People in small flats want floors free of dust, crumbs and hair without pushing a vacuum cleaner. We make low-priced household appliances and need a robot vacuum cleaner that does a few rooms alone, returns to its dock and is emptied without tools.

It works indoors at 5 to 35 °C, on hard floors and thin mats, among furniture and near stairs, which it must not fall down. It parks on our present dock, which sends an infrared beacon and charges at 19 V, 0.6 A. The dock's two sprung contacts press up with 1 N each; they are 81 mm apart and 99.5 mm ahead of the robot's centre. A 5.5 × 2.1 mm plug must charge it too. The appliance has to pass IEC 60335-2-2 and its cells IEC 62133-2.

We plan 60,000 a year at a factory cost of at most 45 dollars. Our works has presses, machining, plastics and rubber moulding, die casting, painting, board assembly and packing lines; suppliers range from foundries, spring winders and tube benders to motor, textile and battery firms.

| Need | Target or limit |
|---|---|
| Size | 340 mm across, 85 mm high |
| Mass | 2.2 kg |
| Suction, with air flowing | 600 Pa |
| Supply and power while cleaning | 11.1 V, 22 W |
| Run on one charge | 1.2 h |
| Speed | at least 0.2 m/s |
| Dirt held | at least 0.25 l |
| Unswept strip beside a wall | at most 15 mm |
| Mats and floor strips crossed | 3 mm high |
| Touch that it must notice | 5 N |
| Parking error at the dock | 8 mm each way |

**Design reasoning**

## What the floor asks

At 1.9 kg the robot weighs 18.6 N. With its centre of mass an estimated 14 mm ahead of the axle and the caster's roller 117 mm ahead at its farthest, the caster carries 2.2 N and each drive wheel 8.2 N. The hardest regular job is a 3 mm strip. A 64 mm wheel meets its edge 13.5 mm ahead of the axle, so it needs 8.2 N × 13.5 mm = 0.11 N m. A collision at 0.24 m/s brings ½ × 1.9 × 0.24² = 0.055 J.

## Where the fan, the bin and the money go

| Choice | Taken | Alternative | Why it loses |
|---|---|---|---|
| Fan | inside a bin that slides out rearward | in the body, behind the bin | Fan case and motor are 51 mm long and block the rear exit, even at 340 mm across. The bin would have to lift out through the top. |
| Pick-up | narrow suction mouth, two side brushes | driven roller brush | It adds a motor and gears, and the power budget is already full. |
| Steering | bumper and cliff sensors | laser scanner | A 20 mm turret on this 75 mm body makes 95 mm. It also costs more than the price allows. |
| Cells | three of 2.6 Ah | three of 2.0 Ah | 22.2 Wh / 22 W = 1.01 h |

The bin's fan needs two sprung contacts for 1.45 A. In return the air path has only one joint to break, a foam gasket at the bin's mouth.

The battery lies ahead of the inlet, the main board above it and the caster in front. The bin takes the rear half.

## Moving 8 litres of air a second

A ramp narrows the inlet to a 12 mm throat, where the air rises at about 11 m/s. It passes a check flap, the dirt chamber, a pleated filter and the fan, and leaves through 14 slots in the rear wall. At the motor's rated 18,000 rpm the tips of the 46 mm impeller run at 43 m/s; the cap still to be set on the fan's power will take about 2 % off. A silicone lip skims 0.5 mm above the floor behind the mouth.

The brushes each sweep a 133 mm circle. Their circles leave 23 mm between them, which the 73 mm mouth covers.

## Three kinds of drive

| Drive | Needed | Given |
|---|---|---|
| Wheel | 0.11 N m on a 3 mm strip | 0.11 N m rated; 0.24 at the driver's 0.33 A limit |
| Side brush | bristle drag, to be measured | 0.04 N m rated at 150 rpm |
| Fan | 600 Pa × 8 l/s = 4.8 W of air power | 5.9 mN m × 1,885 rad/s = 11.1 W rated; 11.1 × 15.1 / 16.1 = 10.4 W under the coming cap, so the fan must reach 46 % |

The wheel motor runs at 4,840 rpm through 66.5:1. The last stage has module 0.7 and 6 mm wide teeth. At 0.24 N m and 11.2 mm radius they carry 21 N, or 21 / (6 × 0.7 × 0.23) = 22 MPa at the root. The same 32 teeth with module 0.5 and 2.2 mm width, as in the first stages, would have a radius of 8 mm, see about 118 MPa and break. The sintered bush sits close to the tyre's middle and carries about 10.5 N on 6 × 4 mm, 0.44 MPa.

Wheel and brush drives share the motor pinion and the 13:35 compound gears: one moulded shape serves eight places. Acetal and nylon gears alternate, so no gear runs on its own material.

## Wheels that drop, and a body that doesn't bounce

Each wheel module swings about its motor's axis, with 50.4 mm to the axle and 15° of droop, so the wheel falls 13 mm. It keeps some grip when the underside catches, and a microswitch reports a lifted robot. A spring pulls 8.2 N on a 29 mm horn: 8.2 × 29 / 50.4 = 4.7 N at the tyre. That is less than the body's load, so the body rests on firm stops in normal running.

## Noticing furniture and stairs

The bumper wraps 198° and floats on four posts in diamond-shaped slots: 3.5 mm back, 2.7 mm to each side. Two springs of 1 to 1.5 N centre it. A flat wall reaches the chassis's rim after 2.8 mm, and the switch levers are set to trip at 0.8 ± 0.4 mm.

Three infrared sensors look down at the front and at 54° to each side. The front one is 46 mm ahead of the trailing caster, which leaves 0.19 s at full speed.

## Pieces and how they are made

At 60,000 a year moulds pay for themselves. A 1 mm steel pan would weigh 0.55 kg against about 0.16 kg for the plastic floor, and take the robot to 2.3 kg.

| Pieces | Material | Process and what it asks |
|---|---|---|
| Chassis, shell, bumper, bin, covers, duct, wheel hubs, fan case | ABS | injection moulding; walls near 2 mm, draft of 0.6 to 1° |
| Bin lid, lenses, button, beacon window | PC | injection moulding |
| Gearcases, caster fork, latch, 8 of the 18 gears | acetal | injection moulding |
| Other gears, impeller, roller, brush cases and hubs | PA6 | injection moulding |
| Tyres; inlet lip; bumper strip | TPE; silicone; EPDM | moulded on the hubs; pressed; pressed |
| Fan motor's mount | EPDM | sawn from extruded tube |
| Gaskets, seals, felt, flap | foam, felt, PET | die cutting |
| Charging pads; leaf contacts | brass; phosphor bronze | stamping |
| Caster axle | brass | turning |
| Caster stem; bin's studs | steel; brass | cold heading |
| Springs | stainless steel | coiling |

Bought parts are the brushed motors, protected battery pack, switches, jack, ball unit, pins, bushes, bristle tufts, filter paper, connectors and fasteners.

## Leads

The wheel motor's leads leave on the swing axis, so they hardly flex. The bump and lift switches use smaller plugs than the two-way power leads, so those can't be swapped. The pack's 120 mm leads let it come right out before it is unplugged.

## Building and servicing

The chassis takes pads, caster, sensors, duct, contacts and brush drives. Wheel modules drop into saddles, their covers go on, and each spring is hooked on through a window in its cover. Main board, bin and top shell follow, then battery, hatch and brushes from below.

The user presses a latch to free the bin, opens its lid and lifts the filter by a tab. Brushes pull off by hand. Two screws open the battery hatch.

## Check against the brief

The model still lacks three changes that this table calls for: the cliff sensors behind the drive wheels, the cap on the fan's power, and either a stop to cleaning at about 9.8 V or a faster winding in the wheel motors.

| Target | Verdict |
|---|---|
| 340 × 85 mm | met: 306 mm over the rubber strip, 332 mm over the bristles, 75 mm high |
| 2.2 kg | met by estimate: 1.9 kg |
| 600 Pa | to be tested |
| 11.1 V | met: three cells in series |
| 22 W | missed with every drive at rated load: 16.1 + 3.8 + 2.4 + 0.7 = 23 W. The controller must cap the fan at 15.1 W, which makes 22 W. In return the fan has to reach about 46 % instead of 43 % for 600 Pa. The average on level floor is to be tested. |
| 1.2 h | 28.9 Wh / 22 W = 1.31 h with the fan capped, by a new pack's nominal capacity; to be tested at the real 2 A. Ageing soon uses up the margin; 3.0 Ah cells would keep 1.2 h down to 79 % of their capacity. |
| 0.2 m/s | 0.24 m/s at the motors' rated 12 V; slower as the pack runs down, and below 0.2 under about 9.8 V, so the end of a charge is to be tested. Cleaning must stop there, or the motors need a faster winding. |
| 0.25 l | 0.32 l gross; how much of it fills before dirt blocks the flap is to be tested. Lying level, only about 0.1 l fits below the mouth and 0.25 l would cover it. Unless the air packs dirt against the filter, the mouth must go higher and the chamber grow. |
| 15 mm beside a wall | 8 mm while the bumper touches the wall; there is no wall sensor, so the distance it keeps is to be tested |
| 3 mm strips | torque suffices and the brush hubs clear by 1 mm; the tyres need a friction coefficient of 13.5 / 29 = 0.47, to be tested |
| 5 N touch | 3 N from the springs; the switch levers' force, friction and side hits to be tested |
| 8 mm parking error | met: the pads reach 10.5 mm, 9.5 mm at their tabs |
| Dock beacon and supply, plug | provided for; to be tested, since the contacts' 2 N leave only about 0.5 N on the caster |
| Stairs | missed: there is no sensor for reversing, so it can back over an edge. Before release a cliff sensor must go into the chassis behind each drive wheel and stop the motors; room near the charging jack, sockets on the main board, the leads' way past the wheel covers and cost have to be worked out. Forward travel is to be tested. |
| IEC standards, temperature | to be tested |
| 45 dollars | not costed; bump steering, no roller brush, brushed motors and shared gears serve it |

Weak spots that stay open:

- The bumper senses but hardly cushions. Its springs take about 7 mJ of the 55. If knocks mark furniture, the rubber strip must be thicker.
- Wheel torque well above the rated value lifts the body off its stops, from 8.2 N × (50.4 − 29) mm = 0.175 N m. The driver's limit must come down below that.
- A bin let go more than about 55 mm out rocks the robot back onto its rear ball. It needs a detent short of that point.
- Without a roller brush, mats are cleaned only on the surface. The buyer has to be asked whether that is enough.
- The charger chip's sense and battery pins must be checked against its data sheet before boards are ordered.

design.py (build123d, millimetres) builds the pieces and their assembly, and ends with product, the parts list, where each made piece names the folder of its shop programs. Its other words: bodies: what moves as one, the first standing still; joins: how the copies of a body hold; joints: a tree, each at 0 in the pose drawn; flexible: thin and springy; stops: copies that meet at the end of a range; couples: gears, screws, belts and cables; followers: pushed along until they touch; rolls: how it runs on the floor; springs: their two ends; cables: drawn only; order: each copy with the way it comes from, and how far; show: about six seconds of the product at work; along: threaded on before the wire is fixed; limbs: a latch, tab or flap that bends as part of its piece; yearly: how many are made in a year; spec: the ratings, loads, sizes and flows of such a product; drives: what moves each axis. Part 1 of 4:

FILE: design.py
"""Robot vacuum cleaner: two sprung drive wheels, a caster, two side brushes and a slide-out bin that holds the fan.

It stands on its wheels with its front toward -y, so +x is its left side.
"""
import math
from functools import cache
from itertools import accumulate

from build123d import *


SIDES = {"left": 1, "right": -1}

# Mouldings
WALL, THIN, DRAFT, DEEP_DRAFT = 2.2, 1.6, 1.0, 0.6
COVE, RIB_COVE, THIN_COVE, BOSS_COVE = WALL / 2, 1, THIN / 2, 0.6  # radii of the inside corners between walls, and at the feet of bosses
VESTIGE = 0.5  # the room that an edge gate's remains need
SHUT_OFF = 3  # the lean of edges along which a mould's halves shut on each other
PILOT = {2: 1.6, 2.2: 1.8, 2.6: 2.1}  # holes for thread-forming screws
CLEAR = {2: 2.2, 2.2: 2.5, 2.5: 2.8, 2.6: 3.0, 3: 3.3}
BOSS = {2: 4.4, 2.2: 4.8, 2.6: 5.6}

# Chassis
BODY_R, FLAT_R = 150, 126
FLOOR, RIM, SEAM, HEIGHT = 10, 20, 22.5, 75  # heights above the ground
INSIDE, ROOT = FLOOR + WALL, FLOOR + 1
BEVEL = (RIM - FLOOR) / (BODY_R - FLAT_R)
SPLIT = 32  # top of the wheel wells and of the low bosses
TOWER_TOP = 57.2
CASE_SCREWS = [(55, -118, 6.5, TOWER_TOP), (92.5, 69, 9.4, TOWER_TOP), (131, 11, 6.5, SPLIT)]  # x, y, well, top
GATE_MARK, BIN_GATE_MARK = (87, 42.5), (0, 77)
LEAD_FORK = (47, -37, 55)  # holds the fan's leads
WHEEL_OPENING = [(88, -34), (125.7, -34), (125.7, 22), (110, 22), (110, 34.5, 3), (88, 34.5, 3)]
BAY_EDGE = [(75.6, 1, 3), (91.1, 117.7, 10), (114, 92.3), (122, 97.3), (122, 165)]
BAY_X, BAY_TOP = 85.5, 70.3
OVAL_AT, OVAL_LENGTH, OVAL_R, OVAL_DEPTH, OVAL_LAND = (-118.5, -56.5), 22.5, 3.8, 2, (10, 0.4)

# Battery, hatch and charging pads
HATCH_X, HATCH_Y, HATCH_R, HATCH_DEPTH, HATCH_GAP = 47.5, (-81.5, -42), 9, 3, 0.3
HATCH_SCREW = (43, -61.7)
BAY_HALF, BATTERY_Y, BATTERY_TOP = 36, (-78.4, -42.3), 52
CELL_R, PACK_LENGTH, CELLS = 9.3, 68, [(-52.5, 24.3), (-52.5, 42.7), (-68.4, 33.5)]
PROTECTION = ((29, PACK_LENGTH / 2), (-77.3, -61.5), (38, 51.3))  # the pack's protection board
PAD_AT, PAD, PAD_R, PAD_T, PAD_SINK = (40.5, -99.5), 21, 4, 0.4, 0.3
TAB_W, TAB_R, TAB_FOLD, TAB_RELIEF, PAD_LEAD_HOLE = 5, 0.4, 2.5, 0.6, 4

# Inlet
INLET_OPENING = [(39.8, -35, 1), (29.3, -13.2, 7)]
MOUTH = [(39.3, -34.7, 2.8), (29.6, -14.6, 5.5)]
MOUTH_Z, DUCT_WALL, LIP_Z, LIP_LEAN, LIP_HALF = 9.6, 1.8, 0.5, 2, 23
THROAT = (-30.3, 18.6)  # y and z where the front wall's ramp of 45 degrees ends
DUCT_HALF, DUCT_Z, DUCT_END, DUCT_FLANGE = 27, (30, 50), -1.1, 5.5
DUCT_SCREW, GASKET_T = (43.5, -24.5), 5

# Cliff sensors
CLIFF_ANGLES, CLIFF_R, CLIFF_Z = (0, 54, -54), 139.7, 20.1
CLIFF_POCKET, LENS, LENS_TAB = (14.7, 135.3), (16.6, 5.4), (8.8, 2.6)
CLIFF_BOARD, CLIFF_BOARD_Z, CLIFF_SCREW, EYE_X, LENS_T = (30, 8.4), 28.2, 12, 4, 1.1

# Caster and rear ball
CASTER_Y, CASTER_WELL, TRAIL = -105, 50, 11
FORK_R, FORK_LOW, FORK_TOP, FORK_WALL, FORK_RIB = 22.3, 12.5, 30.8, 1.8, 6.3
ROLLER_R, ROLLER_END_R, ROLLER_W, ROLLER_ROOF = 10, 8.2, 20, 21.2
AXLE_D, AXLE_END_D, AXLE_BODY, AXLE_LENGTH = 3.5, 2.5, 21.2, 28
EAR_X, EAR_D, EAR_WALL, PRONG, PRONG_ROOT, PRONG_LIP = 10.2, 11.4, 1.1, (2.4, 1.55), 14.4, 0.25
STEM_D, STEM_HEAD, STEM_LENGTH, STEM_BOSS_TOP = 4, (5.6, 1), 25.5, 44
STEM_GROOVE = (3.2, STEM_BOSS_TOP - ROLLER_ROOF + 0.1, 0.7)  # for an E-clip DIN 6799 3.2
BALL_Y, BALL_D, BALL_CASE, BALL_FLANGE = 138.5, 4, 7.5, (8.7, 1)
BALL_Z = FLOOR + 1.5  # only the ball's cap hangs below the floor pan: it clears sills, and meets the ground when the nose rises 4 degrees

# Gears
MODULE, SHIFT, BACKLASH = 0.5, 0.3, 0.06
PINION_TEETH, IDLER_TEETH, STEP_TEETH, BRUSH_TEETH = 13, 35, 41, 55
OUTPUT_MODULE, OUTPUT_TEETH, WHEEL_TEETH, OUTPUT_W = 0.7, 11, 32, 6  # the wheel's last stage: 22 MPa at the roots under the peak torque
IDLER_W, IDLER_LENGTH, PINION_LENGTH, LEVEL = 2.2, 5.2, 4, 2.6
PIN_D, PIN_BOSS, SHAFT_D, SPIGOT_D, SPIGOT_FLAT = 2, 4.4, 5.9, 5.6, 2.3
STAGE = MODULE * (PINION_TEETH + IDLER_TEETH) / 2
MOTOR_SCREWS, MOTOR_NOSE, MOTOR_FLAT, PLATE = 17, (6.4, 1.5), 0.4, 1.5

# Wheel modules: each swings about its motor's axis; depths count outboard from the gearcase's inner face
TYRE_R, TYRE_W, TRACK, AXLE_Y = 32, 17, 200, 1
LUGS, LUG_W, TREAD_R, HUB_R, TYRE_RIB = 24, 4.8, 30, 28, 2.2
CASE_X, CASE_R, CASE_DEPTH, LID_IN, LID_OUT = 109.5, 13.8, 11.3, 12.6, 14.1
WHEEL_STAGES = [STAGE, STAGE, MODULE * (PINION_TEETH + STEP_TEETH) / 2, OUTPUT_MODULE * (OUTPUT_TEETH + WHEEL_TEETH) / 2]
AXIS_RISE = [0, 2.7, -2.7, 0.9, 0]  # motor, three pins and wheel, above the arm's middle line
AXIS_RUN = [0, *accumulate(math.sqrt(stage**2 - (b - a) ** 2) for stage, a, b in zip(WHEEL_STAGES, AXIS_RISE, AXIS_RISE[1:]))]
ARM = AXIS_RUN[-1]
PIVOT_Y, DROOP = AXLE_Y - ARM, 15
CASE_LUGS = [(ARM - 7, -16), (ARM - 7, 16), (14, 16)]
FIRST_LEVEL, WHEEL_GEAR_Z, SUMP_Z, HUB_BOSS = 12.2, -2, -2.6, 9.8  # the gears step inboard, and the last stage lies in a sump inside the hub
GEAR_PINS, PIN_ROOM = [(2.3, 12), (0.9, 12), (-5.2, 16)], 0.7  # foot and length of each pin; room over it for its tolerance
PIN_PLAY = [(0.5, 0.04), (0.5, 0.2), (0.04, 0.04)]  # of each pin in the lid, along the train and across it
WHEEL_MOTOR, ENCODER, BUSH = (24.4, 30.8), (22, 6), (6, 8, 4)  # 370-size motor
BUSH_Z = SUMP_Z - BUSH[2]
WHEEL_SHAFT_D = 5.85  # parallel, with room in the bush for the nylon to swell
SLEEVE_D, JOURNAL_D, TRUNNION_D, CASE_COVE = 29.2, 27.8, 8, 0.7
HORN, HORN_R, PEG_D, FINGER = 29, 4, 3.5, (27, 5, 6)
WELL_X, WELL_Y, HOOD_WALL, HOOD_TOP = (87.7, 126), (-64.7, 34.8), 1.8, 68.5
HOOD_SCREWS, HOOD_LUG, HOOD_PILOT = [(80.5, -19), (132.3, -37), (100, 41.2)], (7.4, 3.2), (4.4, 1.2)
SPRING_X, SPRING_POST_Y, SPRING_POST_D, WHEEL_SPRING_D = 117.5, 27, 4.4, 6
WHEEL_SPRING_LENGTH = SPRING_POST_Y - SPRING_POST_D / 2 - PIVOT_Y - PEG_D / 2  # between peg and post; the hooks reach on round both
LIFT_SWITCH_AT = (99.7, -33, 56)
HUB_Z = TRACK / 2 - TYRE_W / 2 - CASE_X

# Side brushes
BRUSH_AT, BRUSH_ANGLES, BRUSH_R = (78, -84), {1: 37.5, -1: 80}, 66.5
SEAT_D, DISH_D, DISH_Z, DISH_HOLE, SEAT_TOP = 53, 50, 14, 28, 16.5
BRUSH_HUB_R, BRUSH_HUB_Z, BRUSH_ARM = 10.5, (4, 13.3), (18, 5.6)
TUFT_ROOT, TUFT_W, TUFT_T, TUFT_FAN, STRANDS = 11.5, 3.2, 2.4, 21, 13
TUFT_Z, TUFT_SLOPE = 6.2, 25  # at the arm's end; a free tuft would reach 14 below the ground
BRUSH_GEAR_Z, BRUSH_SHAFT_END, BRUSH_LID_Z = 21.4, 6.5, 32.5
BRUSH_STEP = 3.4  # from one compound gear up to the next: each pinion passes clear over the wheel that it doesn't drive
BARB, BARB_W, BARB_Z, SLIT, SLIT_TOP, FELT_T = 0.45, 1.6, (7.6, 9.6), 1.3, 16.5, 1.2  # the shaft's catch for the brush
BRUSH_MOTOR, BRUSH_EARS = (32, 19.5), (-20.5, 31.5)  # 500-size flat motor
BRUSH_STAGE = MODULE * (PINION_TEETH + BRUSH_TEETH) / 2
BRUSH_PIN_X = math.sqrt(BRUSH_STAGE**2 - (STAGE / 2) ** 2)
BRUSH_PINS = [(BRUSH_PIN_X, -STAGE / 2), (BRUSH_PIN_X, STAGE / 2)]
BRUSH_MOTOR_X = BRUSH_PIN_X - STAGE * math.cos(math.radians(30))

# Top shell, trim and button
SHELL_R, INSET_R, SHELL_WALL, SHELL_START = 151, 145.5, 2, 29
DECK, DECK_TOP, TRIM_R = 70.7, 72.7, 127
TRIM_PEGS, BUZZER_Y = [(0, -90), (0, 90)], -109
BUTTON_Y, BUTTON_D, BUTTON_TRAVEL, BUTTON_FLANGE = -21, 16, 0.3, (69, 70.2)
KEY_BOARD, KEY_BOARD_Z, KEY_SCREW = (44, 26), 61.7, 17
PANEL_ANGLE, PANEL_R, ROCKER_Z, JACK_Z = 118, 145, 56, 36
PANEL_LEAD_X, COMB_Y, PARTITION = 92, (-28, 2, 30), (-144.3, -116, 61.2)
ROCKER_CUTOUT, JACK_HOLE = (19.2, 12.9), 8.1  # the standard cut-outs of a KCD1 rocker and of a 5.5 x 2.1 socket

# Bumper
BUMPER_R, BUMPER_END, BUMPER_Z, STRIP_T, STRIP_Z, STRIP_SHORT = 151.7, 24.5, 24, 1.1, (25, 33), 0.3  # with its lip lying on the deck, its lower edge passes over the chassis's rim and the oval groove's roof
BUMPER_TRAVEL, BUMPER_FLOAT, BUMPER_LIP_R, POST_D, POST_END = 3.5, (2.7, 1.9), 131.5, 4.5, 66  # a side hit moves it aside and back by the float
BUMPER_POSTS = [(27, -134.3), (-27, -134.3), (135, -20), (-135, -20)]
WASHER, WASHER_T = (3.2, 9), 0.8  # DIN 9021 M3: it bridges a post's slot all through the travel
BUMPER_SPRING_X, BUMPER_SPRING_Z, BUMPER_SPRING_Y, BUMPER_SPRING_D = 44, 34, (-141.5, -123.7), 7
WINDOW, WINDOW_Z, WINDOW_T = (90, 12), 62.5, 1.1
BUMP_ANGLE, BUMP_R, BUMP_Z = 34, 139.1, 30
SWITCH, SWITCH_HOLES, TERMINAL_PITCH, LEVER_TIP = (12.8, 6.5, 5.8), (6.5, 1.5), 5.08, (7.3, 10.3)  # subminiature lever switch
LEVER_PIVOT, LEVER_SWING = (-5.4, 5.7), 15

# Main board
BOARD_T, BOARD_Z, BOARD_HALF, BOARD_Y, BOARD_CORNER = 1.6, 58.5, 52, (-124, -52), 19
BOARD_SCREWS = [(16, -109), (31, -68)]
BATTERY_SOCKET = (22, -72.4)  # it hangs under the board and reaches into the battery's bay

# Sockets: series, ways, the middle of the mouth, and the way it faces as an angle from the front
SERIES = {"PH": (2, 3.9, 7.6, 4.8), "XH": (2.5, 4.9, 11.5, 6.1), "XHV": (2.5, 4.9, 7, 5.75), "SH": (1, 3, 4.25, 2.9)}  # JST series (V: top entry): pitch, width beyond the pins, depth, height
PLUG_OUT, MOUTH_IN = 2, 0.5
# The switches have a smaller series than the two-way sockets that carry power, so neither plug fits the other's socket
SIDE_SOCKETS = {"wheel": ("PH", 5, -61), "lift": ("SH", 2, -72), "brush": ("PH", 2, -80), "cliff": ("PH", 3, -89), "bump": ("SH", 2, -98)}
SIDE_MOUTH = {"PH": BOARD_HALF - MOUTH_IN, "SH": BOARD_HALF - 2 * MOUTH_IN}
SOCKETS = {
    **{job: (series, ways, x, BOARD_Y[1] - MOUTH_IN, 180) for job, series, ways, x in [("panel", "XH", 4, 20), ("fan", "PH", 2, -14), ("key", "PH", 3, -27)]},
    **{job: ("PH", ways, x, BOARD_Y[0] + MOUTH_IN, 0) for job, ways, x in [("front cliff", 3, -20), ("pads", 4, 20)]},  # the pads use the outer two ways, so no motor's plug is like theirs
    **{f"{name} {job}": (series, ways, side * SIDE_MOUTH[series], y, 90 * side) for name, side in SIDES.items() for job, (series, ways, y) in SIDE_SOCKETS.items()},
}
KEY_SOCKET = ("PH", 3, -7, MOUTH_IN - KEY_BOARD[1] / 2, 0)

# Bin
BIN_R, BIN_FRONT, BIN_GAP, BIN_WALL = 151.3, 2, 0.7, 2.4
BIN_INSIDE = FLOOR + BIN_WALL
RAIL_X, RAIL_END, RAIL_RAMP, BIN_RIM, CHAMBER_RIM = 84.8, 73, (16, 5), 68.2, 66.5
FRONT_WALL, FRONT_RIB = 3.2, (33.5, 13, 56)  # they bear the duct gasket's push
STRIP_HALF, STRIP_BACK, STRIP_TOP, STRIP_SCREW = 60.5, 18.7, 17, (40, 11)
RIM_CHAMFER = 0.6  # on the strip and the rear plate: it clears the radius in their pockets
BIN_SCREWS = [(67, 11), (15, 137.5)]  # the rear pair lies under the rear plate
BIN_TOWER_TOP, BIN_WELL = 46, 6
HINGE_SCREW = (70, 93.5, 24)  # holds the cover down on the lid's pins
REAR_PLATE = [(30, 133, 6), (30, 144.6, 1)]
REAR_PLATE_TIP, REAR_PLATE_Z, REAR_SCREW = (0, 150.9, 135), (13, 21), (24.6, 137.6)
CHAMBER_X, FILTER_Y, FAN_PLATE_Y = 58, (59, 69), (76, 78)
LID_HALF, HINGE_Y, HINGE_Z, KNUCKLE_R, LID_PIN_D, LID_OPEN, TAIL_W = 63, 84.5, 68, 2.2, 3, 105, 20
CATCH_X, CATCH_W, CATCH_Y, CATCH_END, CATCH_Z, CATCH_OPEN, HOOK_W, HOOK_TIP = 22, 13, (0, 1.2), 56, 58.6, 9, 5.6, 0  # the lid's two catches
BOW_Y, BOW_TOP, LID_RIB, LID_SKIRT = (-6.6, -4.2), 61, 9, 6
FLAP, FLAP_T, FLAP_TOP, FLAP_ROOT, FLAP_OPEN, TAPE_T = (62, 36), 0.1, 62, 6, 60, 0.15
VENTS, VENT_FIRST, VENT_PITCH, VENT_W, VENT_Z, VENT_Y = 7, 50, 5, 2.4, (29, 63), 121
GRIP_X, GRIP_Y, GRIP_Z = (19.4, 45.4), 132, (34, 58)  # finger pockets beside the latch
LATCH_Y, LATCH_HALF, LATCH_T, LATCH_Z, LATCH_TRAVEL = 145, 11, 2.6, (46, 72.6), 3
THUMB_HALF, THUMB_Z, THUMB_FACE, LATCH_RAMP, LATCH_SPRING_D = 8, 50, 5.7, 32, 6
FILTER_TAB, FILTER_KEY = (28, 11), (32, 8, 5)  # width and length; place, width and length
STUD_AT, STUD_D, STUD_HEAD, STUD_LENGTH = (75, 44), 3, (7, 1.2), 7
LEAF_AT, LEAF_W, LEAF_T, LEAF_FOOT, LEAF_TIP = (75, -11, 24), 6, 0.3, 4, 4
LEAF_BENDS = [(70, 1), (45, 2)]  # angle, inner radius

# Fan: depths count forward from the motor's face
FAN_Y, FAN_Z, FAN_MOTOR, FAN_NOSE, FAN_SHAFT, FAN_SCREWS = 96, 39, (27.7, 32.6), (8, 1.5), 2.3, 16  # 365-size motor
IMPELLER_R, EYE_R, IMPELLER_Z, BLADES, BLADE_H, SHROUD_SLOPE = 23, 12, (4.3, 5.5), 7, 6, 20  # 43 m/s at the tips: about 8 litres a second at 600 Pa
VOLUTE, VOLUTE_PORT = [(34, 25.6, 4), (-34, 25.6, 25)], [(32.6, 4, 2), (32.6, 24.2, 2.6), (6, 24.2, 0.6), (18, 15, 10), (23, 4, 2)]  # one of two, half a turn apart
SCROLL_DEPTH, VOLUTE_LUGS = FAN_Y - FAN_PLATE_Y[1], [[(-28, 16.9), (-30.7, 19.2)], [(34, 16), (37.6, 16)]]  # root and screw
MOUNT_Y, MOUNT_D, MOUNT_BORE, MOUNT_LENGTH = 114, 33.6, 27.6, 8

# Springs' wire
WHEEL_WIRE, BUMPER_WIRE, LATCH_WIRE = 0.7, 0.45, 0.5

# Leads
POWER_WIRE, MOTOR_WIRE, SIGNAL_WIRE = 1.6, 1.3, 0.8  # AWG 22, 24 and 28, which JST's SH and PH contacts both take


# Sketches. A plan is a list of corners (x, y) or (x, y, radius); a plan of one corner is a circle.
def tan(angle):
    return math.tan(math.radians(angle))


def polar(r, angle):
    return r * math.cos(math.radians(angle)), r * math.sin(math.radians(angle))


def disc(x, y, d):
    return [(x, y, d / 2)]


def rect(x0, x1, y0, y1, r=0):
    return [(x0, y0, r), (x1, y0, r), (x1, y1, r), (x0, y1, r)]


def centred(x, y, w, h, r=0):
    return rect(x - w / 2, x + w / 2, y - h / 2, y + h / 2, r)


def flipped(plan):
    return [(-x, *rest) for x, *rest in reversed(plan)]


def pair(*plans):
    """Each plan and its twin on the other side."""
    return [p for plan in plans for p in (plan, flipped(plan))]


def whole(half, *middle):
    return [*half, *middle, *flipped(half)]


def swung(plan, angle):
    c, s = polar(1, angle)
    return [(x * c - y * s, x * s + y * c, *r) for x, y, *r in plan]


def at_rim(plan, angle):
    """A plan drawn with y outward, set at that angle from the robot's front toward its left."""
    return swung(plan, 180 + angle)


def beside(path, by, closed=False):
    """The path moved to its right by that much."""
    points, out = [Vector(c[0], c[1]) for c in path], []
    for k, corner in enumerate(path):
        before, after = points[k] - points[k - 1], points[(k + 1) % len(path)] - points[k]
        a = (before if closed or k else after).normalized()
        b = (after if closed or k < len(path) - 1 else before).normalized()
        spot = points[k] + Vector(a.Y + b.Y, -a.X - b.X) * (by / (1 + a.dot(b)))
        r = corner[2] if len(corner) > 2 else 0
        out.append((spot.X, spot.Y, max(r + by * math.copysign(1, a.cross(b).Z), 0.1) if r else 0))
    return out


def grown(plan, by):
    if len(plan) == 1:
        return [(plan[0][0], plan[0][1], plan[0][2] + by)]
    area = sum(a[0] * b[1] - a[1] * b[0] for a, b in zip(plan, [*plan[1:], plan[0]]))
    return beside(plan, by * math.copysign(1, area), closed=True)


def band(path, width):
    """A wall of that width along a path."""
    return beside(path, width / 2) + beside(path, -width / 2)[::-1]


def lug(a, b, d):
    """A tongue from a to b, round about b."""
    way = (Vector(*b) - Vector(*a)).normalized() * (d / 2)
    return [(a[0] + way.Y, a[1] - way.X), (b[0] + way.X + way.Y, b[1] + way.Y - way.X, d / 2), (b[0] + way.X - way.Y, b[1] + way.Y + way.X, d / 2), (a[0] - way.Y, a[1] + way.X)]


def slot(at, toward, length, width):
    """A slot with round ends that points toward another place."""
    angle = math.degrees(math.atan2(toward[1] - at[1], toward[0] - at[0]))
    return [(at[0] + x, at[1] + y, r) for x, y, r in swung(centred(0, 0, length, width, width / 2), angle)]


def belt(circles):
    """The outline round circles (x, y, radius) that are listed anticlockwise."""
    normals = [math.atan2(b[1] - a[1], b[0] - a[0]) - math.acos((a[2] - b[2]) / math.dist(a[:2], b[:2])) for a, b in zip(circles, [*circles[1:], circles[0]])]
    plan = []
    for k, (x, y, r) in enumerate(circles):
        quarter = (normals[k] - normals[k - 1]) % math.tau / 4
        plan += [(x + r / math.cos(quarter) * math.cos(t), y + r / math.cos(quarter) * math.sin(t), r) for t in (normals[k - 1] + quarter, normals[k - 1] + 3 * quarter)]
    return plan


def sketch(plan):
    if len(plan) == 1:
        return Face(Wire.make_circle(plan[0][2], Plane((plan[0][0], plan[0][1], 0))))
    points, corners, edges = [Vector(c[0], c[1]) for c in plan], [], []
    for k, corner in enumerate(plan):
        r, here = corner[2] if len(corner) > 2 else 0, points[k]
        a, b = (points[k - 1] - here).normalized(), (points[(k + 1) % len(plan)] - here).normalized()
        half = math.acos(max(-1, min(1, a.dot(b)))) / 2
        corners.append((here + a * (r / math.tan(half)), here + (a + b).normalized() * (r / math.sin(half) - r), here + b * (r / math.tan(half))) if r else (here,))
    for corner, following in zip(corners, [*corners[1:], corners[0]]):
        if len(corner) == 3:
            edges.append(Edge.make_three_point_arc(*corner))
        if (following[0] - corner[-1]).length > 1e-6:
            edges.append(Edge.make_line(corner[-1], following[0]))
    return Face(Wire(edges))


def level(on, z):
    return {"x": Plane.YZ.offset(z), "y": Plane.XZ.offset(-z), "z": Plane.XY.offset(z)}[on] if isinstance(on, str) else on.offset(z)


# Features, for use inside BuildPart
def draw(plans, z0, z1, draft=DEEP_DRAFT, grow=0, at=None, on="z", mode=Mode.ADD, blunt=0):
    """Extrudes plans from z0 to z1, narrowing by the draft on the way; they have their own size at z0, or at `at`. blunt: the radius round the end at z1."""
    plans = [plans] if isinstance(plans[0], tuple) else plans
    if not draft:
        way = level(on, z1).origin - level(on, z0).origin
        extrude([level(on, z0) * sketch(grown(plan, grow)) for plan in plans], way.length, dir=way.normalized(), mode=mode)
        return
    lean = tan(draft) * math.copysign(1, z1 - z0)
    ends = [[level(on, z) * sketch(grown(plan, grow - lean * (z - (z0 if at is None else at)))) for z in (z0, z1)] for plan in plans]
    if blunt:
        prisms = [loft(sections, ruled=True, mode=Mode.PRIVATE).solid() for sections in ends]
        add([prism.fillet(blunt, prism.faces().sort_by(Axis.Z, reverse=z1 < z0)[-1].edges()) for prism in prisms], mode=mode)
    elif len(ends) == 1:
        loft(ends[0], ruled=True, mode=mode)
    else:
        add([loft(sections, ruled=True, mode=Mode.PRIVATE) for sections in ends], mode=mode)


def cut(plans, z0, z1, draft=0, **how):
    draw(plans, z0, z1, draft, mode=Mode.SUBTRACT, **how)


def stand(walls, r=COVE, where=lambda middle: True):
    """Adds walls to the piece, with a radius where they meet it."""
    add(walls)
    fillet([edge for edge in edges(Select.NEW) if where(edge @ 0.5)], r)


def rooted(plans, z0, z1, r=COVE, **how):
    """A drawn wall or rib with a radius where it meets the piece."""
    draw(plans, z0, z1, **how)
    fillet(edges(Select.NEW), r)


def coves(r=COVE, where=lambda middle: True):
    """Rounds the sharp inside corners of the piece as it stands, or those whose middle lies where it is asked."""
    sides = {}
    for face in faces():
        for edge in face.edges().filter_by(lambda edge: where(edge @ 0.5)):
            sides.setdefault(edge, []).append((face.normal_at(edge @ 0.5), edge.tangent_at(0.5)))
    fillet([edge for edge, ((normal, way), *others) in sides.items() if others and normal.cross(others[0][0]).dot(way) < -0.5], r)


def holes(spots, d, z0, z1, **how):
    cut([disc(x, y, d) for x, y, *_ in spots], z0, z1, **how)


def pilots(spots, screw, z0, z1):
    """Cored holes for a thread-forming screw that enters at z0."""
    holes(spots, PILOT[screw], z0, z1, draft=DEEP_DRAFT, at=z0 + math.copysign(2, z1 - z0))


def bores(spots, d, z0, z1):
    """Seats for pins and bushes: they are drafted from the mouth at z0, and straight over the last 2.5."""
    land = z1 - math.copysign(2.5, z1 - z0)
    holes(spots, d, z0, land, draft=DRAFT, at=land)
    holes(spots, d, land, z1)


def bosses(spots, screw, z0, z1, depth):
    """Bosses that stand on z0, cored for a thread-forming screw from their free end z1."""
    draw([disc(x, y, BOSS[screw]) for x, y, *_ in spots], z0, z1, at=z1)
    pilots(spots, screw, z1, z1 - math.copysign(depth, z1 - z0))


def turn(profile, on=Plane.XY, mode=Mode.ADD):
    """Revolves a profile (radius, height) about the plane's z axis."""
    revolve(on.location * (Plane.XZ * sketch(profile)), Axis(on.origin, on.z_dir), mode=mode)


def both_sides(*spots):
    return [(side * x, *rest) for x, *rest in spots for side in (1, -1)]


def bevel_z(r):
    return FLOOR + BEVEL * max(r - FLAT_R, 0)


def gear_sketch(teeth, module):
    """Involute teeth of 20 degrees with round roots, one on +x; pinions are shifted out and wheels in."""
    shift, pitch_r = (SHIFT if teeth <= PINION_TEETH else -SHIFT), module * teeth / 2
    base_r, root_r, tip_r = pitch_r * math.cos(math.radians(20)), pitch_r + module * (shift - 1.25), pitch_r + module * (shift + 0.9)
    involute = lambda r: math.tan(math.acos(base_r / r)) - math.acos(base_r / r)
    thick = module * (math.pi / 2 + 2 * shift * tan(20)) - BACKLASH
    half = lambda r: math.degrees(thick / (2 * pitch_r) + involute(pitch_r) - involute(r))
    start_r = max(base_r, root_r + 0.35 * module)
    flank, edges = (start_r, (start_r + tip_r) / 2, tip_r), []
    for k in range(teeth):
        spot = lambda r, side, tooth=k: polar(r, 360 * tooth / teeth + side * half(r))
        edges += [Edge.make_three_point_arc(*(spot(r, side) for r in flank)) for side in (-1, 1)]
        edges += [Edge.make_line(spot(tip_r, -1), spot(tip_r, 1)), Edge.make_three_point_arc(spot(start_r, 1), polar(root_r, 360 * (k + 0.5) / teeth), spot(start_r, -1, k + 1))]
    return Face(Wire(edges))


def teeth_between(teeth, z0, z1, module=MODULE):
    extrude(Plane.XY.offset(z0) * gear_sketch(teeth, module), z1 - z0, dir=(0, 0, 1))


def flatted(d, flat):
    """A shaft's section with one flat."""
    half = math.sqrt((d / 2) ** 2 - flat**2)
    return Face(Wire([Edge.make_three_point_arc((flat, half), (-d / 2, 0), (flat, -half)), Edge.make_line((flat, -half), (flat, half))]))


def flatted_bore(d, tight, z0, z1):
    """A press fit on a motor's shaft, whose flat carries the torque."""
    extrude(level("z", z0) * flatted(d - tight, d / 2 - MOTOR_FLAT), z1 - z0, dir=(0, 0, 1), mode=Mode.SUBTRACT)


def two_flats(d, flat):
    half = math.sqrt((d / 2) ** 2 - flat**2)
    return Face(Wire([edge for s in (1, -1) for edge in (Edge.make_three_point_arc((s * flat, s * half), (0, s * d / 2), (-s * flat, s * half)), Edge.make_line((-s * flat, s * half), (-s * flat, -s * half)))]))


def spigot(z0, z1, grow=0, mode=Mode.ADD):
    """A shaft's end with two flats, which tapers from z0 to z1; grown, it is the socket."""
    lean = tan(DEEP_DRAFT) * abs(z1 - z0)
    loft([level("z", z) * two_flats(SPIGOT_D + 2 * by, SPIGOT_FLAT + by) for z, by in ((z0, grow), (z1, grow - lean))], ruled=True, mode=mode)


def gate_marks(spots):
    """The ring that a hot-runner nozzle leaves."""
    for x, y in spots:
        turn([(1.5, FLOOR - 1), (2.7, FLOOR - 1), (2.5, FLOOR + 0.3), (1.7, FLOOR + 0.3)], Plane((x, y, 0)), Mode.SUBTRACT)


# Chassis
HATCH = rect(-HATCH_X, HATCH_X, *HATCH_Y, HATCH_R)
HATCH_RECESS = rect(-HATCH_X - HATCH_GAP, HATCH_X + HATCH_GAP, HATCH_Y[0] - HATCH_GAP, HATCH_Y[1] + VESTIGE, HATCH_R + HATCH_GAP)  # the hatch's gate is on its rear edge
BRUSH_SCREWS = both_sides(*[(BRUSH_AT[0] - x, BRUSH_AT[1]) for x in BRUSH_EARS])
CLIFF_SCREWS = [spot for angle in CLIFF_ANGLES for spot in at_rim(both_sides((CLIFF_SCREW, CLIFF_R)), angle)]
BUMP_SCREWS = [spot for side in (1, -1) for spot in at_rim(both_sides((SWITCH_HOLES[0] / 2, BUMP_R + SWITCH_HOLES[1])), side * BUMP_ANGLE)]
TAB_Y = PAD / 2 - PAD_T / 2


def chassis_wells(grow, z0, mode):
    """The hatch's recess and the caster's well; grown by a wall, they are the housings round them."""
    how = dict(at=FLOOR, mode=mode)
    draw(HATCH_RECESS, z0, FLOOR + HATCH_DEPTH + grow, DRAFT, grow, **how)
    draw(disc(0, CASTER_Y, CASTER_WELL), z0, SPLIT + grow, grow=grow, blunt=COVE, **how)


def screw_wells(grow, z0, mode, screws=CASE_SCREWS):
    for x, y, well, top in screws:
        draw(pair(disc(x, y, well)), z0, top - WALL + grow, grow=grow * 0.7, at=FLOOR, mode=mode)


def battery_bay(grow, z0, mode):
    draw(rect(-BAY_HALF, BAY_HALF, *BATTERY_Y, 2), z0, BATTERY_TOP + grow, grow=grow, at=FLOOR, mode=mode, blunt=COVE + grow / 2)


def bevel_pockets(grow, z0, mode):
    """The cliff sensors' pockets and the oval groove."""
    how = dict(at=FLOOR, mode=mode)
    half, inner = CLIFF_POCKET
    pocket = [(-half, inner, 4), (half, inner, 4), (half, BODY_R - 3 - grow), (0, BODY_R - 2 - grow), (-half, BODY_R - 3 - grow)]
    draw([at_rim(pocket, angle) for angle in CLIFF_ANGLES], z0, CLIFF_Z + grow, DRAFT, grow, **how)
    x, y = OVAL_AT
    start, end = (Vector(v, y, bevel_z(math.hypot(v, y)) + OVAL_DEPTH - OVAL_R) for v in (x, x - OVAL_LENGTH))
    r, past = OVAL_R + 0.7 * grow, 0.5 * grow
    turn([(0, -past), (r / 2, -past), (r, 6, 12), (r, OVAL_LENGTH + past, 3), (0, OVAL_LENGTH + past)], Plane(start, x_dir=(0, 1, 0), z_dir=end - start), mode)


def chassis_pockets(grow, z0, mode):
    """All the hollows of the underside."""
    for hollows in (chassis_wells, screw_wells, battery_bay, bevel_pockets):
        hollows(grow, z0, mode)


def oval_land():
    """The shallow border round the oval groove."""
    (x, y), (width, depth) = OVAL_AT, OVAL_LAND
    with BuildPart(mode=Mode.PRIVATE) as land:
        draw(lug((-BODY_R, y), (x + 1 - width / 2, y), width), FLOOR, SEAM, DRAFT)
        turn([(FLAT_R, 0), (BODY_R + 1, 0), (BODY_R + 1, bevel_z(BODY_R + 1) + depth), (FLAT_R, FLOOR + depth)], mode=Mode.INTERSECT)
    return land.part


def make_chassis():
    (x0, x1), (y0, y1), half = WELL_X, WELL_Y, WALL / 2
    well = [(x0, y0, 2), (x1, y0, 4), (x1, y1, 2), (x0, y1, 1.5)]
    horn = beside([(BAY_X - 0.3, y1 + 2.7), (BAY_X - 0.3, RAIL_END), *BAY_EDGE[1:3]], 1.5)
    with BuildPart() as walls:  # of the wheel wells and of the bin's bay
        draw(pair([*grown(well, WALL)[:3], (x0 + 0.2, y1 + WALL, 1.5), (x0 + 0.2, y1 + 8), (x0 - WALL, y1 + 8)]), ROOT, SPLIT)
        draw(pair(band([*horn[:3], (horn[3][0] - 1, horn[3][1] + 1.1)], BIN_WALL)), ROOT, BAY_TOP)
        cut(pair(well), SPLIT, ROOT, DEEP_DRAFT, at=ROOT)
        draw(rect(-x0 + half, x0 - half, -1.6, 0.8), ROOT, DUCT_Z[0] - DUCT_FLANGE - 0.3)
        screw_wells(WALL, ROOT, Mode.ADD, CASE_SCREWS[:2])
    with BuildPart() as housings:
        chassis_wells(WALL, ROOT, Mode.ADD)
    with BuildPart() as bay:
        battery_bay(WALL, ROOT, Mode.ADD)
    with BuildPart() as posts:  # bosses that stand free, and the rests of the bumper's springs
        draw(disc(0, CASTER_Y, STEM_D + 5), SPLIT + 1, STEM_BOSS_TOP, DRAFT)
        draw(pair(rect(BUMPER_SPRING_X - 1, BUMPER_SPRING_X + 1, -135, -126)), ROOT, BUMPER_SPRING_Z - BUMPER_SPRING_D / 2 - 0.2)
        bosses(both_sides(HOOD_SCREWS[0]), 2.6, ROOT, SPLIT, 18)
        bosses(both_sides(DUCT_SCREW), 2.6, ROOT, SPLIT - 2, 17)
        bosses(both_sides(LEAF_AT), 2.2, ROOT, LEAF_AT[2], 11)
        bosses(BUMP_SCREWS, 2, ROOT, BUMP_Z, 11)
        bosses(both_sides(BOARD_SCREWS[0]), 2.2, SPLIT + 1, BOARD_Z, 16)
    with BuildPart() as chassis:
        turn([(0, FLOOR), (BODY_R + 6, FLOOR), (BODY_R + 6, bevel_z(BODY_R + 6.5) + WALL), (FLAT_R - 0.5, INSIDE, 6), (0, INSIDE)])
        stand(walls.part)
        stand(housings.part)
        stand(bay.part, RIB_COVE)
        rooted(pair(rect(55, 57, -62, -0.5), rect(107, 109, y1 + half, 76)), ROOT, INSIDE + 8, RIB_COVE)  # ribs
        rooted(pair(rect(56, x0 - half, -32, -30), rect(x0 - half, 128, 51, 53)), ROOT, INSIDE + 8, THIN_COVE)
        stand(posts.part, BOSS_COVE)
        turn(rect(BODY_R - WALL, BODY_R + 3, ROOT, SEAM))  # the rim, which the bevel trims
        screw_wells(WALL, ROOT, Mode.ADD, CASE_SCREWS[2:])
        bevel_pockets(WALL, ROOT, Mode.ADD)
        cut(whole(BAY_EDGE), 0, SPLIT)
        # Saddles for the wheel modules' journals
        for side in (1, -1):
            holes([(PIVOT_Y, SPLIT)], JOURNAL_D + 0.3, side * (x0 - 3), side * (x0 + 1), on="x")
            holes([(PIVOT_Y, SPLIT)], TRUNNION_D + 0.3, side * (x1 - 1), side * (x1 + 3), on="x")
        draw(pair(rect(DUCT_HALF + DUCT_FLANGE + 0.9, LEAF_AT[0] - 8, -1.6, 0.8)), ROOT, BAY_TOP)  # the bay's front wall rises beside the duct
        # Bosses and ribs
        draw(pair(rect(LIP_HALF + 0.2, LIP_HALF + 1.8, INLET_OPENING[1][1] + 0.4, -1)), ROOT, INSIDE + 3)
        bosses(both_sides(HOOD_SCREWS[2]), 2.6, ROOT, SPLIT, 18)
        bosses(both_sides(HOOD_SCREWS[1]), 2.6, ROOT, SPLIT, 14)
        # Pilots for the wheel covers, and cups that lead the shell's bosses in
        r, top = HOOD_PILOT[0] / 2, SPLIT + HOOD_PILOT[1]
        for x, y in both_sides(*HOOD_SCREWS[::2]):
            turn([(1.15, SPLIT), (r, SPLIT), (r, top - 0.4), (r - 0.4, top), (1.15, top)], Plane((x, y, 0)))
        r = BOSS[2.6] / 2 + 0.15
        for x, y, _, top in both_sides(*CASE_SCREWS[:2]):
            turn([(r, top), (r + 1.3, top), (r + 1.25, top + 2), (r + 0.6, top + 2), (r, top + 0.8)], Plane((x, y, 0)))
        x, y, z = LEAD_FORK
        draw(pair(centred(x, y, WALL, 7)), ROOT, z + 2.5)
        cut(pair(centred(x, y, 4, MOTOR_WIRE)), z + 2.5, z - 0.8, DEEP_DRAFT, at=z - 0.8)
        bosses(BRUSH_SCREWS, 2.6, ROOT, BRUSH_LID_Z - 2, 15)
        draw(pair(centred(LEAF_AT[0], LEAF_AT[1] - LEAF_FOOT - 2.1 - THIN / 2, LEAF_W + 1, THIN)), ROOT, LEAF_AT[2] + 2, at=LEAF_AT[2])  # keeps a contact from turning
        bosses(CLIFF_SCREWS, 2.2, CLIFF_Z + 1, CLIFF_BOARD_Z, 6.5)
        bosses(both_sides(BOARD_SCREWS[1]), 2.2, BATTERY_TOP + 1, BOARD_Z, 5.4)
        draw(pair(disc(*HATCH_SCREW, BOSS[2.2] + 0.6)), FLOOR + HATCH_DEPTH + 1, 22)
        # The bevel, then all that opens downward
        turn([(0, 0), (BODY_R + 9, 0), (BODY_R + 9, SPLIT), (BODY_R, SPLIT), (BODY_R, RIM), (FLAT_R, FLOOR), (0, FLOOR)], mode=Mode.SUBTRACT)
        for x, y in both_sides(BRUSH_AT):
            turn([(0, FLOOR), (SEAT_D / 2, FLOOR), (SEAT_D / 2, SEAT_TOP), (0, SEAT_TOP)], Plane((x, y, 0)))
            turn([(0, 0), (DISH_D / 2 + 2.5, 0), (DISH_D / 2 - 1, DISH_Z, 4), (0, DISH_Z)], Plane((x, y, 0)), Mode.SUBTRACT)
        chassis_pockets(0, FLOOR - 1, Mode.SUBTRACT)
        add(oval_land(), mode=Mode.SUBTRACT)
        draw(disc(0, CASTER_Y, STEM_D + 5), SPLIT + 0.5, FORK_TOP + 0.2, DRAFT)
        cut([*pair(WHEEL_OPENING, disc(*BRUSH_AT, DISH_HOLE)), whole(INLET_OPENING)], 0, SEAT_TOP + 0.5)
        cut([at_rim(lens_plan(), angle) for angle in CLIFF_ANGLES], CLIFF_Z - 1, CLIFF_Z + WALL + 1, grow=0.15)
        cut(pair(centred(*PAD_AT, PAD, PAD, PAD_R)), 0, FLOOR + PAD_SINK, grow=0.3)
        cut(pair(*[centred(PAD_AT[0], PAD_AT[1] + way * (TAB_Y - 0.2), TAB_W + 0.6, 1.2) for way in (1, -1)]), 0, INSIDE + 1)
        holes(both_sides(PAD_AT), PAD_LEAD_HOLE, 0, INSIDE + 1)
        cut(centred(*BATTERY_SOCKET, 8, 10.8, 0.5), BATTERY_TOP - 1, BATTERY_TOP + 3)
        holes([(0, CASTER_Y)], STEM_D + 0.12, STEM_BOSS_TOP, FORK_TOP, draft=DEEP_DRAFT, at=FORK_TOP)
        pilots(both_sides(HATCH_SCREW), 2.2, FLOOR + HATCH_DEPTH, 20.5)
        holes(both_sides(*CASE_SCREWS), CLEAR[2.6], SPLIT - 3, TOWER_TOP + 1)
        gate_marks(both_sides(GATE_MARK))
    return chassis.part


def make_battery_hatch():
    with BuildPart() as hatch:
        draw(HATCH, FLOOR + 2, FLOOR, DRAFT)
        draw(pair(disc(*HATCH_SCREW, 7.6), rect(BAY_HALF + 1, BAY_HALF + 2.4, HATCH_Y[0] + 3, HATCH_Y[1] - 3)), FLOOR + 1, FLOOR + HATCH_DEPTH, DRAFT)
        draw(pair(rect(PACK_LENGTH / 2 + 0.2, BAY_HALF - 0.2, CELLS[0][0] - 7, CELLS[0][0] + 7)), FLOOR + 1, CELLS[0][1] - 3, DRAFT)  # they hold the pack's ends
        holes([(0, CASTER_Y)], CASTER_WELL + 0.4, 0, RIM)
        holes(both_sides(HATCH_SCREW), 4.8, 0, FLOOR + 1.8)
        holes(both_sides(HATCH_SCREW), CLEAR[2.2], 0, RIM)
    return hatch.part


BATTERY_PAD = centred(0, 0, 60, 28, 3)


def make_battery_pad():
    with BuildPart() as pad:
        draw(BATTERY_PAD, 0, GASKET_T, 0)
    return pad.part


def make_battery():
    with BuildPart() as pack:
        draw(belt([(y, z, CELL_R) for y, z in CELLS]), -PACK_LENGTH / 2, PACK_LENGTH / 2, 0, on="x")
        draw(rect(*PROTECTION[1], *PROTECTION[2], 1), *PROTECTION[0], 0, on="x")
    return pack.part


TAB_RISE = WALL - PAD_SINK + PAD_T  # from the pad's face to the chassis's inner face
TAB_ROOT = PAD_T + TAB_R + 0.2


def make_charging_pad(folded=True):
    """Its lead is soldered to its back first; lead and tabs pass through the floor, and the tabs are folded over inside."""
    with BuildPart() as pad:
        draw(centred(0, 0, PAD, PAD, PAD_R), 0, PAD_T, 0)
        cut([centred(0, way * PAD / 2, TAB_W + 2 * TAB_RELIEF, 2 * TAB_ROOT) for way in (1, -1)], 0, PAD_T)  # bend reliefs
        r, top = TAB_R + PAD_T / 2, TAB_RISE + PAD_T / 2
        end = [(TAB_Y, top, r), (TAB_Y + r + TAB_FOLD, top)] if folded else [(TAB_Y, top - r + math.pi * r / 2 + TAB_FOLD)]
        draw(pair(band([(PAD / 2 - 2, PAD_T / 2), (TAB_Y, PAD_T / 2, r), *end], PAD_T)), -TAB_W / 2, TAB_W / 2, 0, on="x")
    return pad.part


# Cliff sensors
def lens_plan(y=CLIFF_R):
    (w, h), (tab_w, tab_h) = LENS, LENS_TAB
    return whole([(w / 2, y - h / 2, h / 2), (w / 2, y + h / 2, h / 2), (tab_w / 2, y + h / 2), (tab_w / 2, y + h / 2 + tab_h, 0.6)])


BAFFLE, BAFFLE_T = rect(LENS_T, CLIFF_BOARD_Z - CLIFF_Z + 0.2, -2.15, 2.15), 2


def make_cliff_lens():
    """A well for the emitter and the receiver, with grooves for the baffle between them."""
    top = CLIFF_BOARD_Z - CLIFF_Z
    with BuildPart() as lens:
        draw(lens_plan(0), 0, WALL, 0)
        draw(centred(0, 0, LENS[0] + 1.8, LENS[1] + 2, 3), WALL, top)
        cut([centred(0, 0, 2 * EYE_X + 6.4, 3.3, 1), centred(0, 0, BAFFLE_T - 0.3, 4.1)], top, LENS_T, DEEP_DRAFT, at=LENS_T)
        cut(centred(0, 0, 1, LENS[1]), 0, 0.3)
    return lens.part


def make_light_baffle():
    """Black foam, so that the emitter can't shine straight at the receiver."""
    with BuildPart() as baffle:
        draw(BAFFLE, 0, BAFFLE_T, 0)
    return baffle.part


def make_cliff_board():
    with BuildPart() as board:
        draw(centred(0, 0, *CLIFF_BOARD, 1), 0, BOARD_T, 0)
        holes(both_sides((CLIFF_SCREW, 0)), CLEAR[2.2], 0, BOARD_T)
    return board.part


# Inlet
def duct_side(grow):
    """The duct from the side: a ramp narrows the mouth to a throat of 12, in which the air rises at 11 m/s, and the front wall curves back over it."""
    (y, z), top = THROAT, DUCT_Z[1] + 0.2 + DUCT_WALL
    return grown([(y - 12, 0), (4, 0), (4, top), (y + 2.5, top, 10), (y, z, COVE), (y - 12, z - 12)], grow)


def duct_throat(grow=0):
    with BuildPart(mode=Mode.PRIVATE) as throat:
        draw(whole(MOUTH), MOUTH_Z - 1, DUCT_Z[1] + 4, grow=grow - DUCT_WALL, at=MOUTH_Z)
        draw(duct_side(grow - DUCT_WALL), -50, 50, 0, on="x", mode=Mode.INTERSECT)
    return throat.part


DUCT_BORE, SPOUT_Y = rect(-DUCT_HALF, DUCT_HALF, *DUCT_Z, 3), -19
DUCT_FACE = Plane(Location((0, DUCT_END, sum(DUCT_Z) / 2), (-90 - DEEP_DRAFT, 0, 0)))  # it leans with the bin's wall, so the gasket is squeezed evenly


def make_inlet_duct():
    z0, z1 = DUCT_Z
    spout = rect(-DUCT_HALF - DUCT_WALL, DUCT_HALF + DUCT_WALL, -24, DUCT_END - 1)
    flange = rect(-DUCT_HALF - DUCT_FLANGE - 0.5, DUCT_HALF + DUCT_FLANGE + 0.5, DUCT_END - 2, DUCT_END + 0.8)
    swell = tan(DEEP_DRAFT) * (SPLIT - MOUTH_Z)
    with BuildPart() as duct:
        draw(whole(MOUTH), SPLIT, MOUTH_Z, grow=swell)
        draw(whole(MOUTH), SPLIT, z1 + 4, grow=swell)
        draw(spout, SPLIT, z0 - DUCT_WALL)  # all above the mouth
        draw(spout, SPLIT, z1 + 4)
        draw(duct_side(0), -50, 50, 0, on="x", mode=Mode.INTERSECT)
        draw(flange, SPLIT, z0 - DUCT_FLANGE)
        draw(flange, SPLIT, z1 + DUCT_FLANGE)
        cut(centred(0, 0, 80, 60), 0, 5, on=DUCT_FACE)
        coves(THIN_COVE, lambda middle: middle.Y > SPOUT_Y)
        draw(pair(lug((30, DUCT_SCREW[1]), DUCT_SCREW, 7)), SPLIT - 2, SPLIT, 0)
        fillet(edges(Select.NEW).group_by(Axis.Z)[0], THIN_COVE)
        add(duct_throat(), mode=Mode.SUBTRACT)
        coves(THIN_COVE, lambda middle: middle.Y < DUCT_SCREW[1] and abs(middle.X) < 34 and middle.Z > THROAT[1])
        cut(DUCT_BORE, DUCT_END + 0.5, SPOUT_Y, DEEP_DRAFT, on="y")
        holes(both_sides(DUCT_SCREW), CLEAR[2.6], SPLIT - 3, SPLIT + 1)
    return duct.part


def lip_path(lean):
    return whole([(32.4 - lean / 2, -22 - lean / 4), (28.8 - lean / 2, -14.4 - lean, 6)])


def beside_tongue(mode):
    """The room at each end of the lip's tongue."""
    draw(pair(rect(LIP_HALF, 2 * LIP_HALF + 10, -20, 20)), MOUTH_Z, INSIDE + 2, -SHUT_OFF, mode=mode)


def make_inlet_lip():
    """A soft blade that skims the ground behind the mouth; its tongue hooks over the chassis's floor."""
    y0, y1 = MOUTH[1][1] + 0.05, INLET_OPENING[1][1]
    with BuildPart() as lip:
        loft([level("z", MOUTH_Z) * sketch(band(lip_path(0), 2.4)), level("z", LIP_Z) * sketch(band(lip_path(LIP_LEAN), 1))], ruled=True)
        draw([(y0, MOUTH_Z), (y1, MOUTH_Z), (y1, INSIDE), (y1 + 3, INSIDE), (y1 + 3, INSIDE + 1.3), (y0, INSIDE + 1.3)], -LIP_HALF - 1, LIP_HALF + 1, 0, on="x")
        beside_tongue(Mode.SUBTRACT)
    return lip.part


DUCT_GASKET = [centred(0, 0, 2 * DUCT_HALF + rim, DUCT_Z[1] - DUCT_Z[0] + rim, 3) for rim in (10, 0)]


def make_duct_gasket():
    with BuildPart() as gasket:
        draw(DUCT_GASKET[0], 0, GASKET_T, 0)
        cut(DUCT_GASKET[1], 0, GASKET_T)
    return gasket.part

# Caster
def fork_profile(grow):
    return [(0, FORK_LOW - grow), (15 + grow / 3, FORK_LOW + 1 - grow, 20 + grow), (FORK_R - 0.3 + grow, 19.5 - grow / 2, 3 + grow), (FORK_R + grow, FORK_TOP - min(grow, 0)), (0, FORK_TOP - min(grow, 0))]


def fork_pocket(grow, mode):
    half, how = AXLE_BODY / 2 + 0.2, dict(draft=DRAFT, grow=grow, at=ROLLER_ROOF, mode=mode)
    draw(rect(-half, half, -FORK_R - 3, -0.4, 1.5), 5, ROLLER_ROOF + grow, blunt=FORK_WALL / 2 + grow, **how)
    draw(disc(0, 0, STEM_HEAD[0] + 0.5), 5, ROLLER_ROOF + grow, **how)


EAR_HOLLOWS = pair(disc(EAR_X, -TRAIL, EAR_D - 2 * EAR_WALL))


def make_caster_fork():
    with BuildPart() as housing:
        fork_pocket(FORK_WALL, Mode.ADD)
    with BuildPart() as room:
        turn(fork_profile(-FORK_WALL))
        add(housing.part, mode=Mode.SUBTRACT)
        fillet(edges(Select.NEW), FORK_WALL / 2)
        cut(disc(0, 0, STEM_D + 4), ROLLER_ROOF, FORK_TOP + 2, DRAFT)
    with BuildPart() as ribs:
        draw(pair(centred(FORK_RIB, 8.5, 3.2, 21, 1.6)), 19, 7, 2)
        cut([(-3, 8.5), (13, 8.5, 12), (21, 18), (25, 0), (-3, 0)], -10, 10, on="x")
    with BuildPart() as fork:
        turn(fork_profile(0))
        add(ribs.part)
        draw(pair(lug((9, -TRAIL), (EAR_X, -TRAIL), EAR_D)), 21, ROLLER_R - 2.5, DRAFT, at=ROLLER_R)
        add(room.part, mode=Mode.SUBTRACT)
        fork_pocket(0, Mode.SUBTRACT)
        # Each end of the axle snaps between two prongs inside a hollow ear, and comes out at a pull of about 35 N
        (width, thick), x = PRONG, AXLE_BODY / 2 + 0.4
        cut(EAR_HOLLOWS, 5, PRONG_ROOT, DEEP_DRAFT, at=ROLLER_R)
        draw(pair(*[centred(x + width / 2, way * (0.55 + thick / 2) - TRAIL, width, thick) for way in (1, -1)]), PRONG_ROOT, ROLLER_R - 2.5, at=ROLLER_R)
        lips, end = AXLE_END_D / 2 - PRONG_LIP, x + width + 0.2
        mouth = [(-TRAIL + way * w, z) for way, steps in ((1, 1), (-1, -1)) for w, z in [(lips + 0.5, 7), (lips, ROLLER_R - 1.3), (lips, ROLLER_R)][::steps]]
        cut([mouth, disc(-TRAIL, ROLLER_R, AXLE_END_D + 0.04)], -end, end, on="x")
        holes([(0, 0)], STEM_D - 0.06, ROLLER_ROOF, FORK_TOP)
    return fork.part


def make_caster_roller():
    """A barrel, cored from both ends."""
    half, bore = ROLLER_W / 2, AXLE_D / 2 + 0.06
    mouth = bore + half * tan(DEEP_DRAFT)
    with BuildPart() as roller:
        with BuildSketch(Plane.XZ):
            with BuildLine():
                ThreePointArc((ROLLER_END_R, -half), (ROLLER_R, 0), (ROLLER_END_R, half))
                Polyline((ROLLER_END_R, half), (mouth, half), (bore, 0), (mouth, -half), (ROLLER_END_R, -half))
            make_face()
        revolve(axis=Axis.Z)
        for end in (1, -1):
            turn([(3.5, end * half), (3.7, end), (6.6, end), (6.9, end * half)], mode=Mode.SUBTRACT)
    return roller.part


def make_caster_axle():
    body, end, r, tip = AXLE_BODY / 2, AXLE_LENGTH / 2, AXLE_D / 2, AXLE_END_D / 2
    half = [(r, body), (tip, body), (tip, end - 0.2), (tip - 0.2, end), (0, end)]
    with BuildPart() as axle:
        turn([(x, -z) for x, z in reversed(half)] + half)
    return axle.part


def make_caster_stem():
    (head_d, head_h), (groove_d, z, w), r = STEM_HEAD, STEM_GROOVE, STEM_D / 2
    with BuildPart() as stem:
        turn([(0, -head_h), (head_d / 2, -head_h, 0.3), (head_d / 2, 0), (r, 0), (r, z), (groove_d / 2, z), (groove_d / 2, z + w), (r, z + w), (r, STEM_LENGTH - 0.3), (r - 0.3, STEM_LENGTH), (0, STEM_LENGTH)])
    return stem.part


# Top shell
def leaning(r, z):
    """The radius at height z of a side wall that has radius r at the seam."""
    return r - tan(DEEP_DRAFT) * (z - SEAM)


def shell_form(grow):
    """The shell's outside, or a surface that lies -grow inside it: full behind the bumper, inset under it."""
    z0, step = SEAM + grow, TRIM_R + 0.3 - grow
    with BuildPart(mode=Mode.PRIVATE) as form:
        turn([(0, z0), (leaning(SHELL_R + grow, z0), z0), (leaning(SHELL_R + grow, HEIGHT + grow), HEIGHT + grow, 4.2 + grow), (step + 0.2, HEIGHT + grow), (step, DECK_TOP + grow), (0, DECK_TOP + grow)])
        cut(rect(-170, 170, -170, SHELL_START - grow), HEIGHT + 1, z0 - 1, DEEP_DRAFT, at=SEAM)
        turn([(0, z0), (leaning(INSET_R + grow, z0), z0), (leaning(INSET_R + grow, DECK_TOP + grow), DECK_TOP + grow, 3.2 + grow), (0, DECK_TOP + grow)])
    return form.part


SPRING_NOTCH = BUMPER_SPRING_D + 2 * BUMPER_FLOAT[0] + 1


def shell_notches(mode):
    """Openings from the lower edge: the bin's bay, the dock receivers' view, the cliff sensors, bump switches and springs."""
    draw(whole([(108, 87.2), (132, 102.2), (132, 165)]), SEAM - 1, DECK, SHUT_OFF, mode=mode)
    for plans, top in [
        (at_rim(rect(-18.5, 18.5, 141, 148), 0), WINDOW_Z + 6),
        ([at_rim(rect(-16.8, 16.8, 141, 148), angle) for angle in CLIFF_ANGLES[1:]], CLIFF_BOARD_Z + 7),
        (pair(at_rim(rect(-9.3, 9.3, 141, 148), BUMP_ANGLE)), BUMP_Z + 9),
        (pair(centred(BUMPER_SPRING_X, -139, SPRING_NOTCH - 0.4, 11.6)), BUMPER_SPRING_Z + BUMPER_SPRING_D / 2 + 0.3),
    ]:
        draw(plans, SEAM - 1, top, SHUT_OFF, at=top, mode=mode)


# The switch panel leans with the wall; x runs along the rim, y up, z outward
PANEL = Plane(Location((0, 0, 0), (0, 0, PANEL_ANGLE)) * Location((0, -PANEL_R, SEAM), (90 - DEEP_DRAFT, 0, 0)))


def panel_pocket(mode):
    draw(rect(-13, 13, 3, DECK - SEAM - 1.5, 2), 40, 0, DRAFT, at=0, on=PANEL, mode=mode)
    draw([centred(0, ROCKER_Z - SEAM, *ROCKER_CUTOUT), disc(0, JACK_Z - SEAM, JACK_HOLE)], 1, -SHELL_WALL - 0.5, 0, on=PANEL, mode=mode)


def make_top_shell():
    # Each post of the bumper floats in a diamond, whose front corner centres it again
    aside, behind = BUMPER_FLOAT
    slots = [grown([(x + dx, y + dy, 0.02) for dx, dy in ((0, 0), (aside, behind), (0, BUMPER_TRAVEL), (-aside, behind))], POST_D / 2) for x, y in BUMPER_POSTS]
    x, back, cheek, flare = BUMPER_SPRING_X, BUMPER_SPRING_Y[1] + 0.72, BUMPER_SPRING_D / 2 + 1.2, SPRING_NOTCH / 2 + 1.2
    with BuildPart() as room:
        add(shell_form(-SHELL_WALL))
        cut(at_rim(rect(-15, 15, PANEL_R - SHELL_WALL, 160), PANEL_ANGLE), HEIGHT, SEAM - 3, DEEP_DRAFT, at=SEAM)
    with BuildPart() as seats:
        draw(pair(band([(x - flare, -INSET_R), (x - flare, -132, 4), (x - cheek, -126.5, 4), (x - cheek, back, 2), (x + cheek, back, 2), (x + cheek, -126.5, 4), (x + flare, -132, 4), (x + flare, -INSET_R)], WALL)), DECK + 0.5, BUMPER_SPRING_Z - 4)
        add(shell_form(-SHELL_WALL / 2), mode=Mode.INTERSECT)
    with BuildPart() as shell:
        add(shell_form(0))
        add(room.part, mode=Mode.SUBTRACT)
        coves(THIN_COVE, lambda middle: SEAM + 5 < middle.Z < DECK - 5)
        # Seats of the bumper's springs and collars of its posts
        stand(seats.part, THIN_COVE)
        shell_notches(Mode.SUBTRACT)
        draw(slots, DECK + 0.5, POST_END + 0.3, DRAFT, WALL)
        cut(slots, POST_END, DECK_TOP, DEEP_DRAFT, at=DECK_TOP)
        # The wall is relieved where the side posts' washers float outward
        side_x, side_y = BUMPER_POSTS[2]
        cut(pair(disc(side_x + aside, side_y + behind, WASHER[1] + 0.6)), SEAM - 1, POST_END + 0.3, DEEP_DRAFT, at=POST_END)
        # The catch against which the duct's gasket presses the bin's latch
        draw(rect(-9, 9, LATCH_Y + LATCH_T / 2 + 0.05, 148.8), HEIGHT - 2.2, DECK, 0)
        cut([(148.6, DECK), (SHELL_R + 1, DECK), (SHELL_R + 1, DECK + (SHELL_R + 1 - 148.6) * tan(LATCH_RAMP))], -THUMB_HALF, THUMB_HALF, on="x")  # lead-in
        # A blade between the dock receivers gives each its own side; combs grip the panel's leads; two rims shut the wheel covers' windows
        draw(rect(-THIN / 2, THIN / 2, *PARTITION[:2]), DECK + 0.5, PARTITION[2])
        pitch = SERIES["XH"][0]
        draw([centred(PANEL_LEAD_X + k * pitch, y, pitch - POWER_WIRE, 6) for k in range(-2, 3) for y in COMB_Y], DECK, HOOD_TOP + 0.2, 0)
        draw(pair(SPRING_WINDOW), DECK + 0.5, HOOD_TOP + 0.2, DRAFT, 1.3)
        cut(pair(SPRING_WINDOW), HOOD_TOP, DECK, DRAFT)
        bosses(both_sides(*CASE_SCREWS[:2]), 2.6, DECK + 0.5, TOWER_TOP, 13.5)
        bosses(both_sides(CASE_SCREWS[2]), 2.6, DECK + 0.5, SPLIT, 11)
        cut(pair(disc(*CASE_SCREWS[2][:2], 3.7)), DECK_TOP, SPLIT + 13, DEEP_DRAFT)
        bosses(both_sides((KEY_SCREW, BUTTON_Y)), 2.2, DECK + 0.5, KEY_BOARD_Z + BOARD_T, 6.5)
        holes([(0, BUTTON_Y)], BUTTON_D + 0.4, DECK - 1, HEIGHT)
        holes(TRIM_PEGS, 3.2, DECK - 1, HEIGHT)
        holes([(0, BUZZER_Y)], 11, DECK - 1, HEIGHT)
        panel_pocket(Mode.SUBTRACT)
    return shell.part
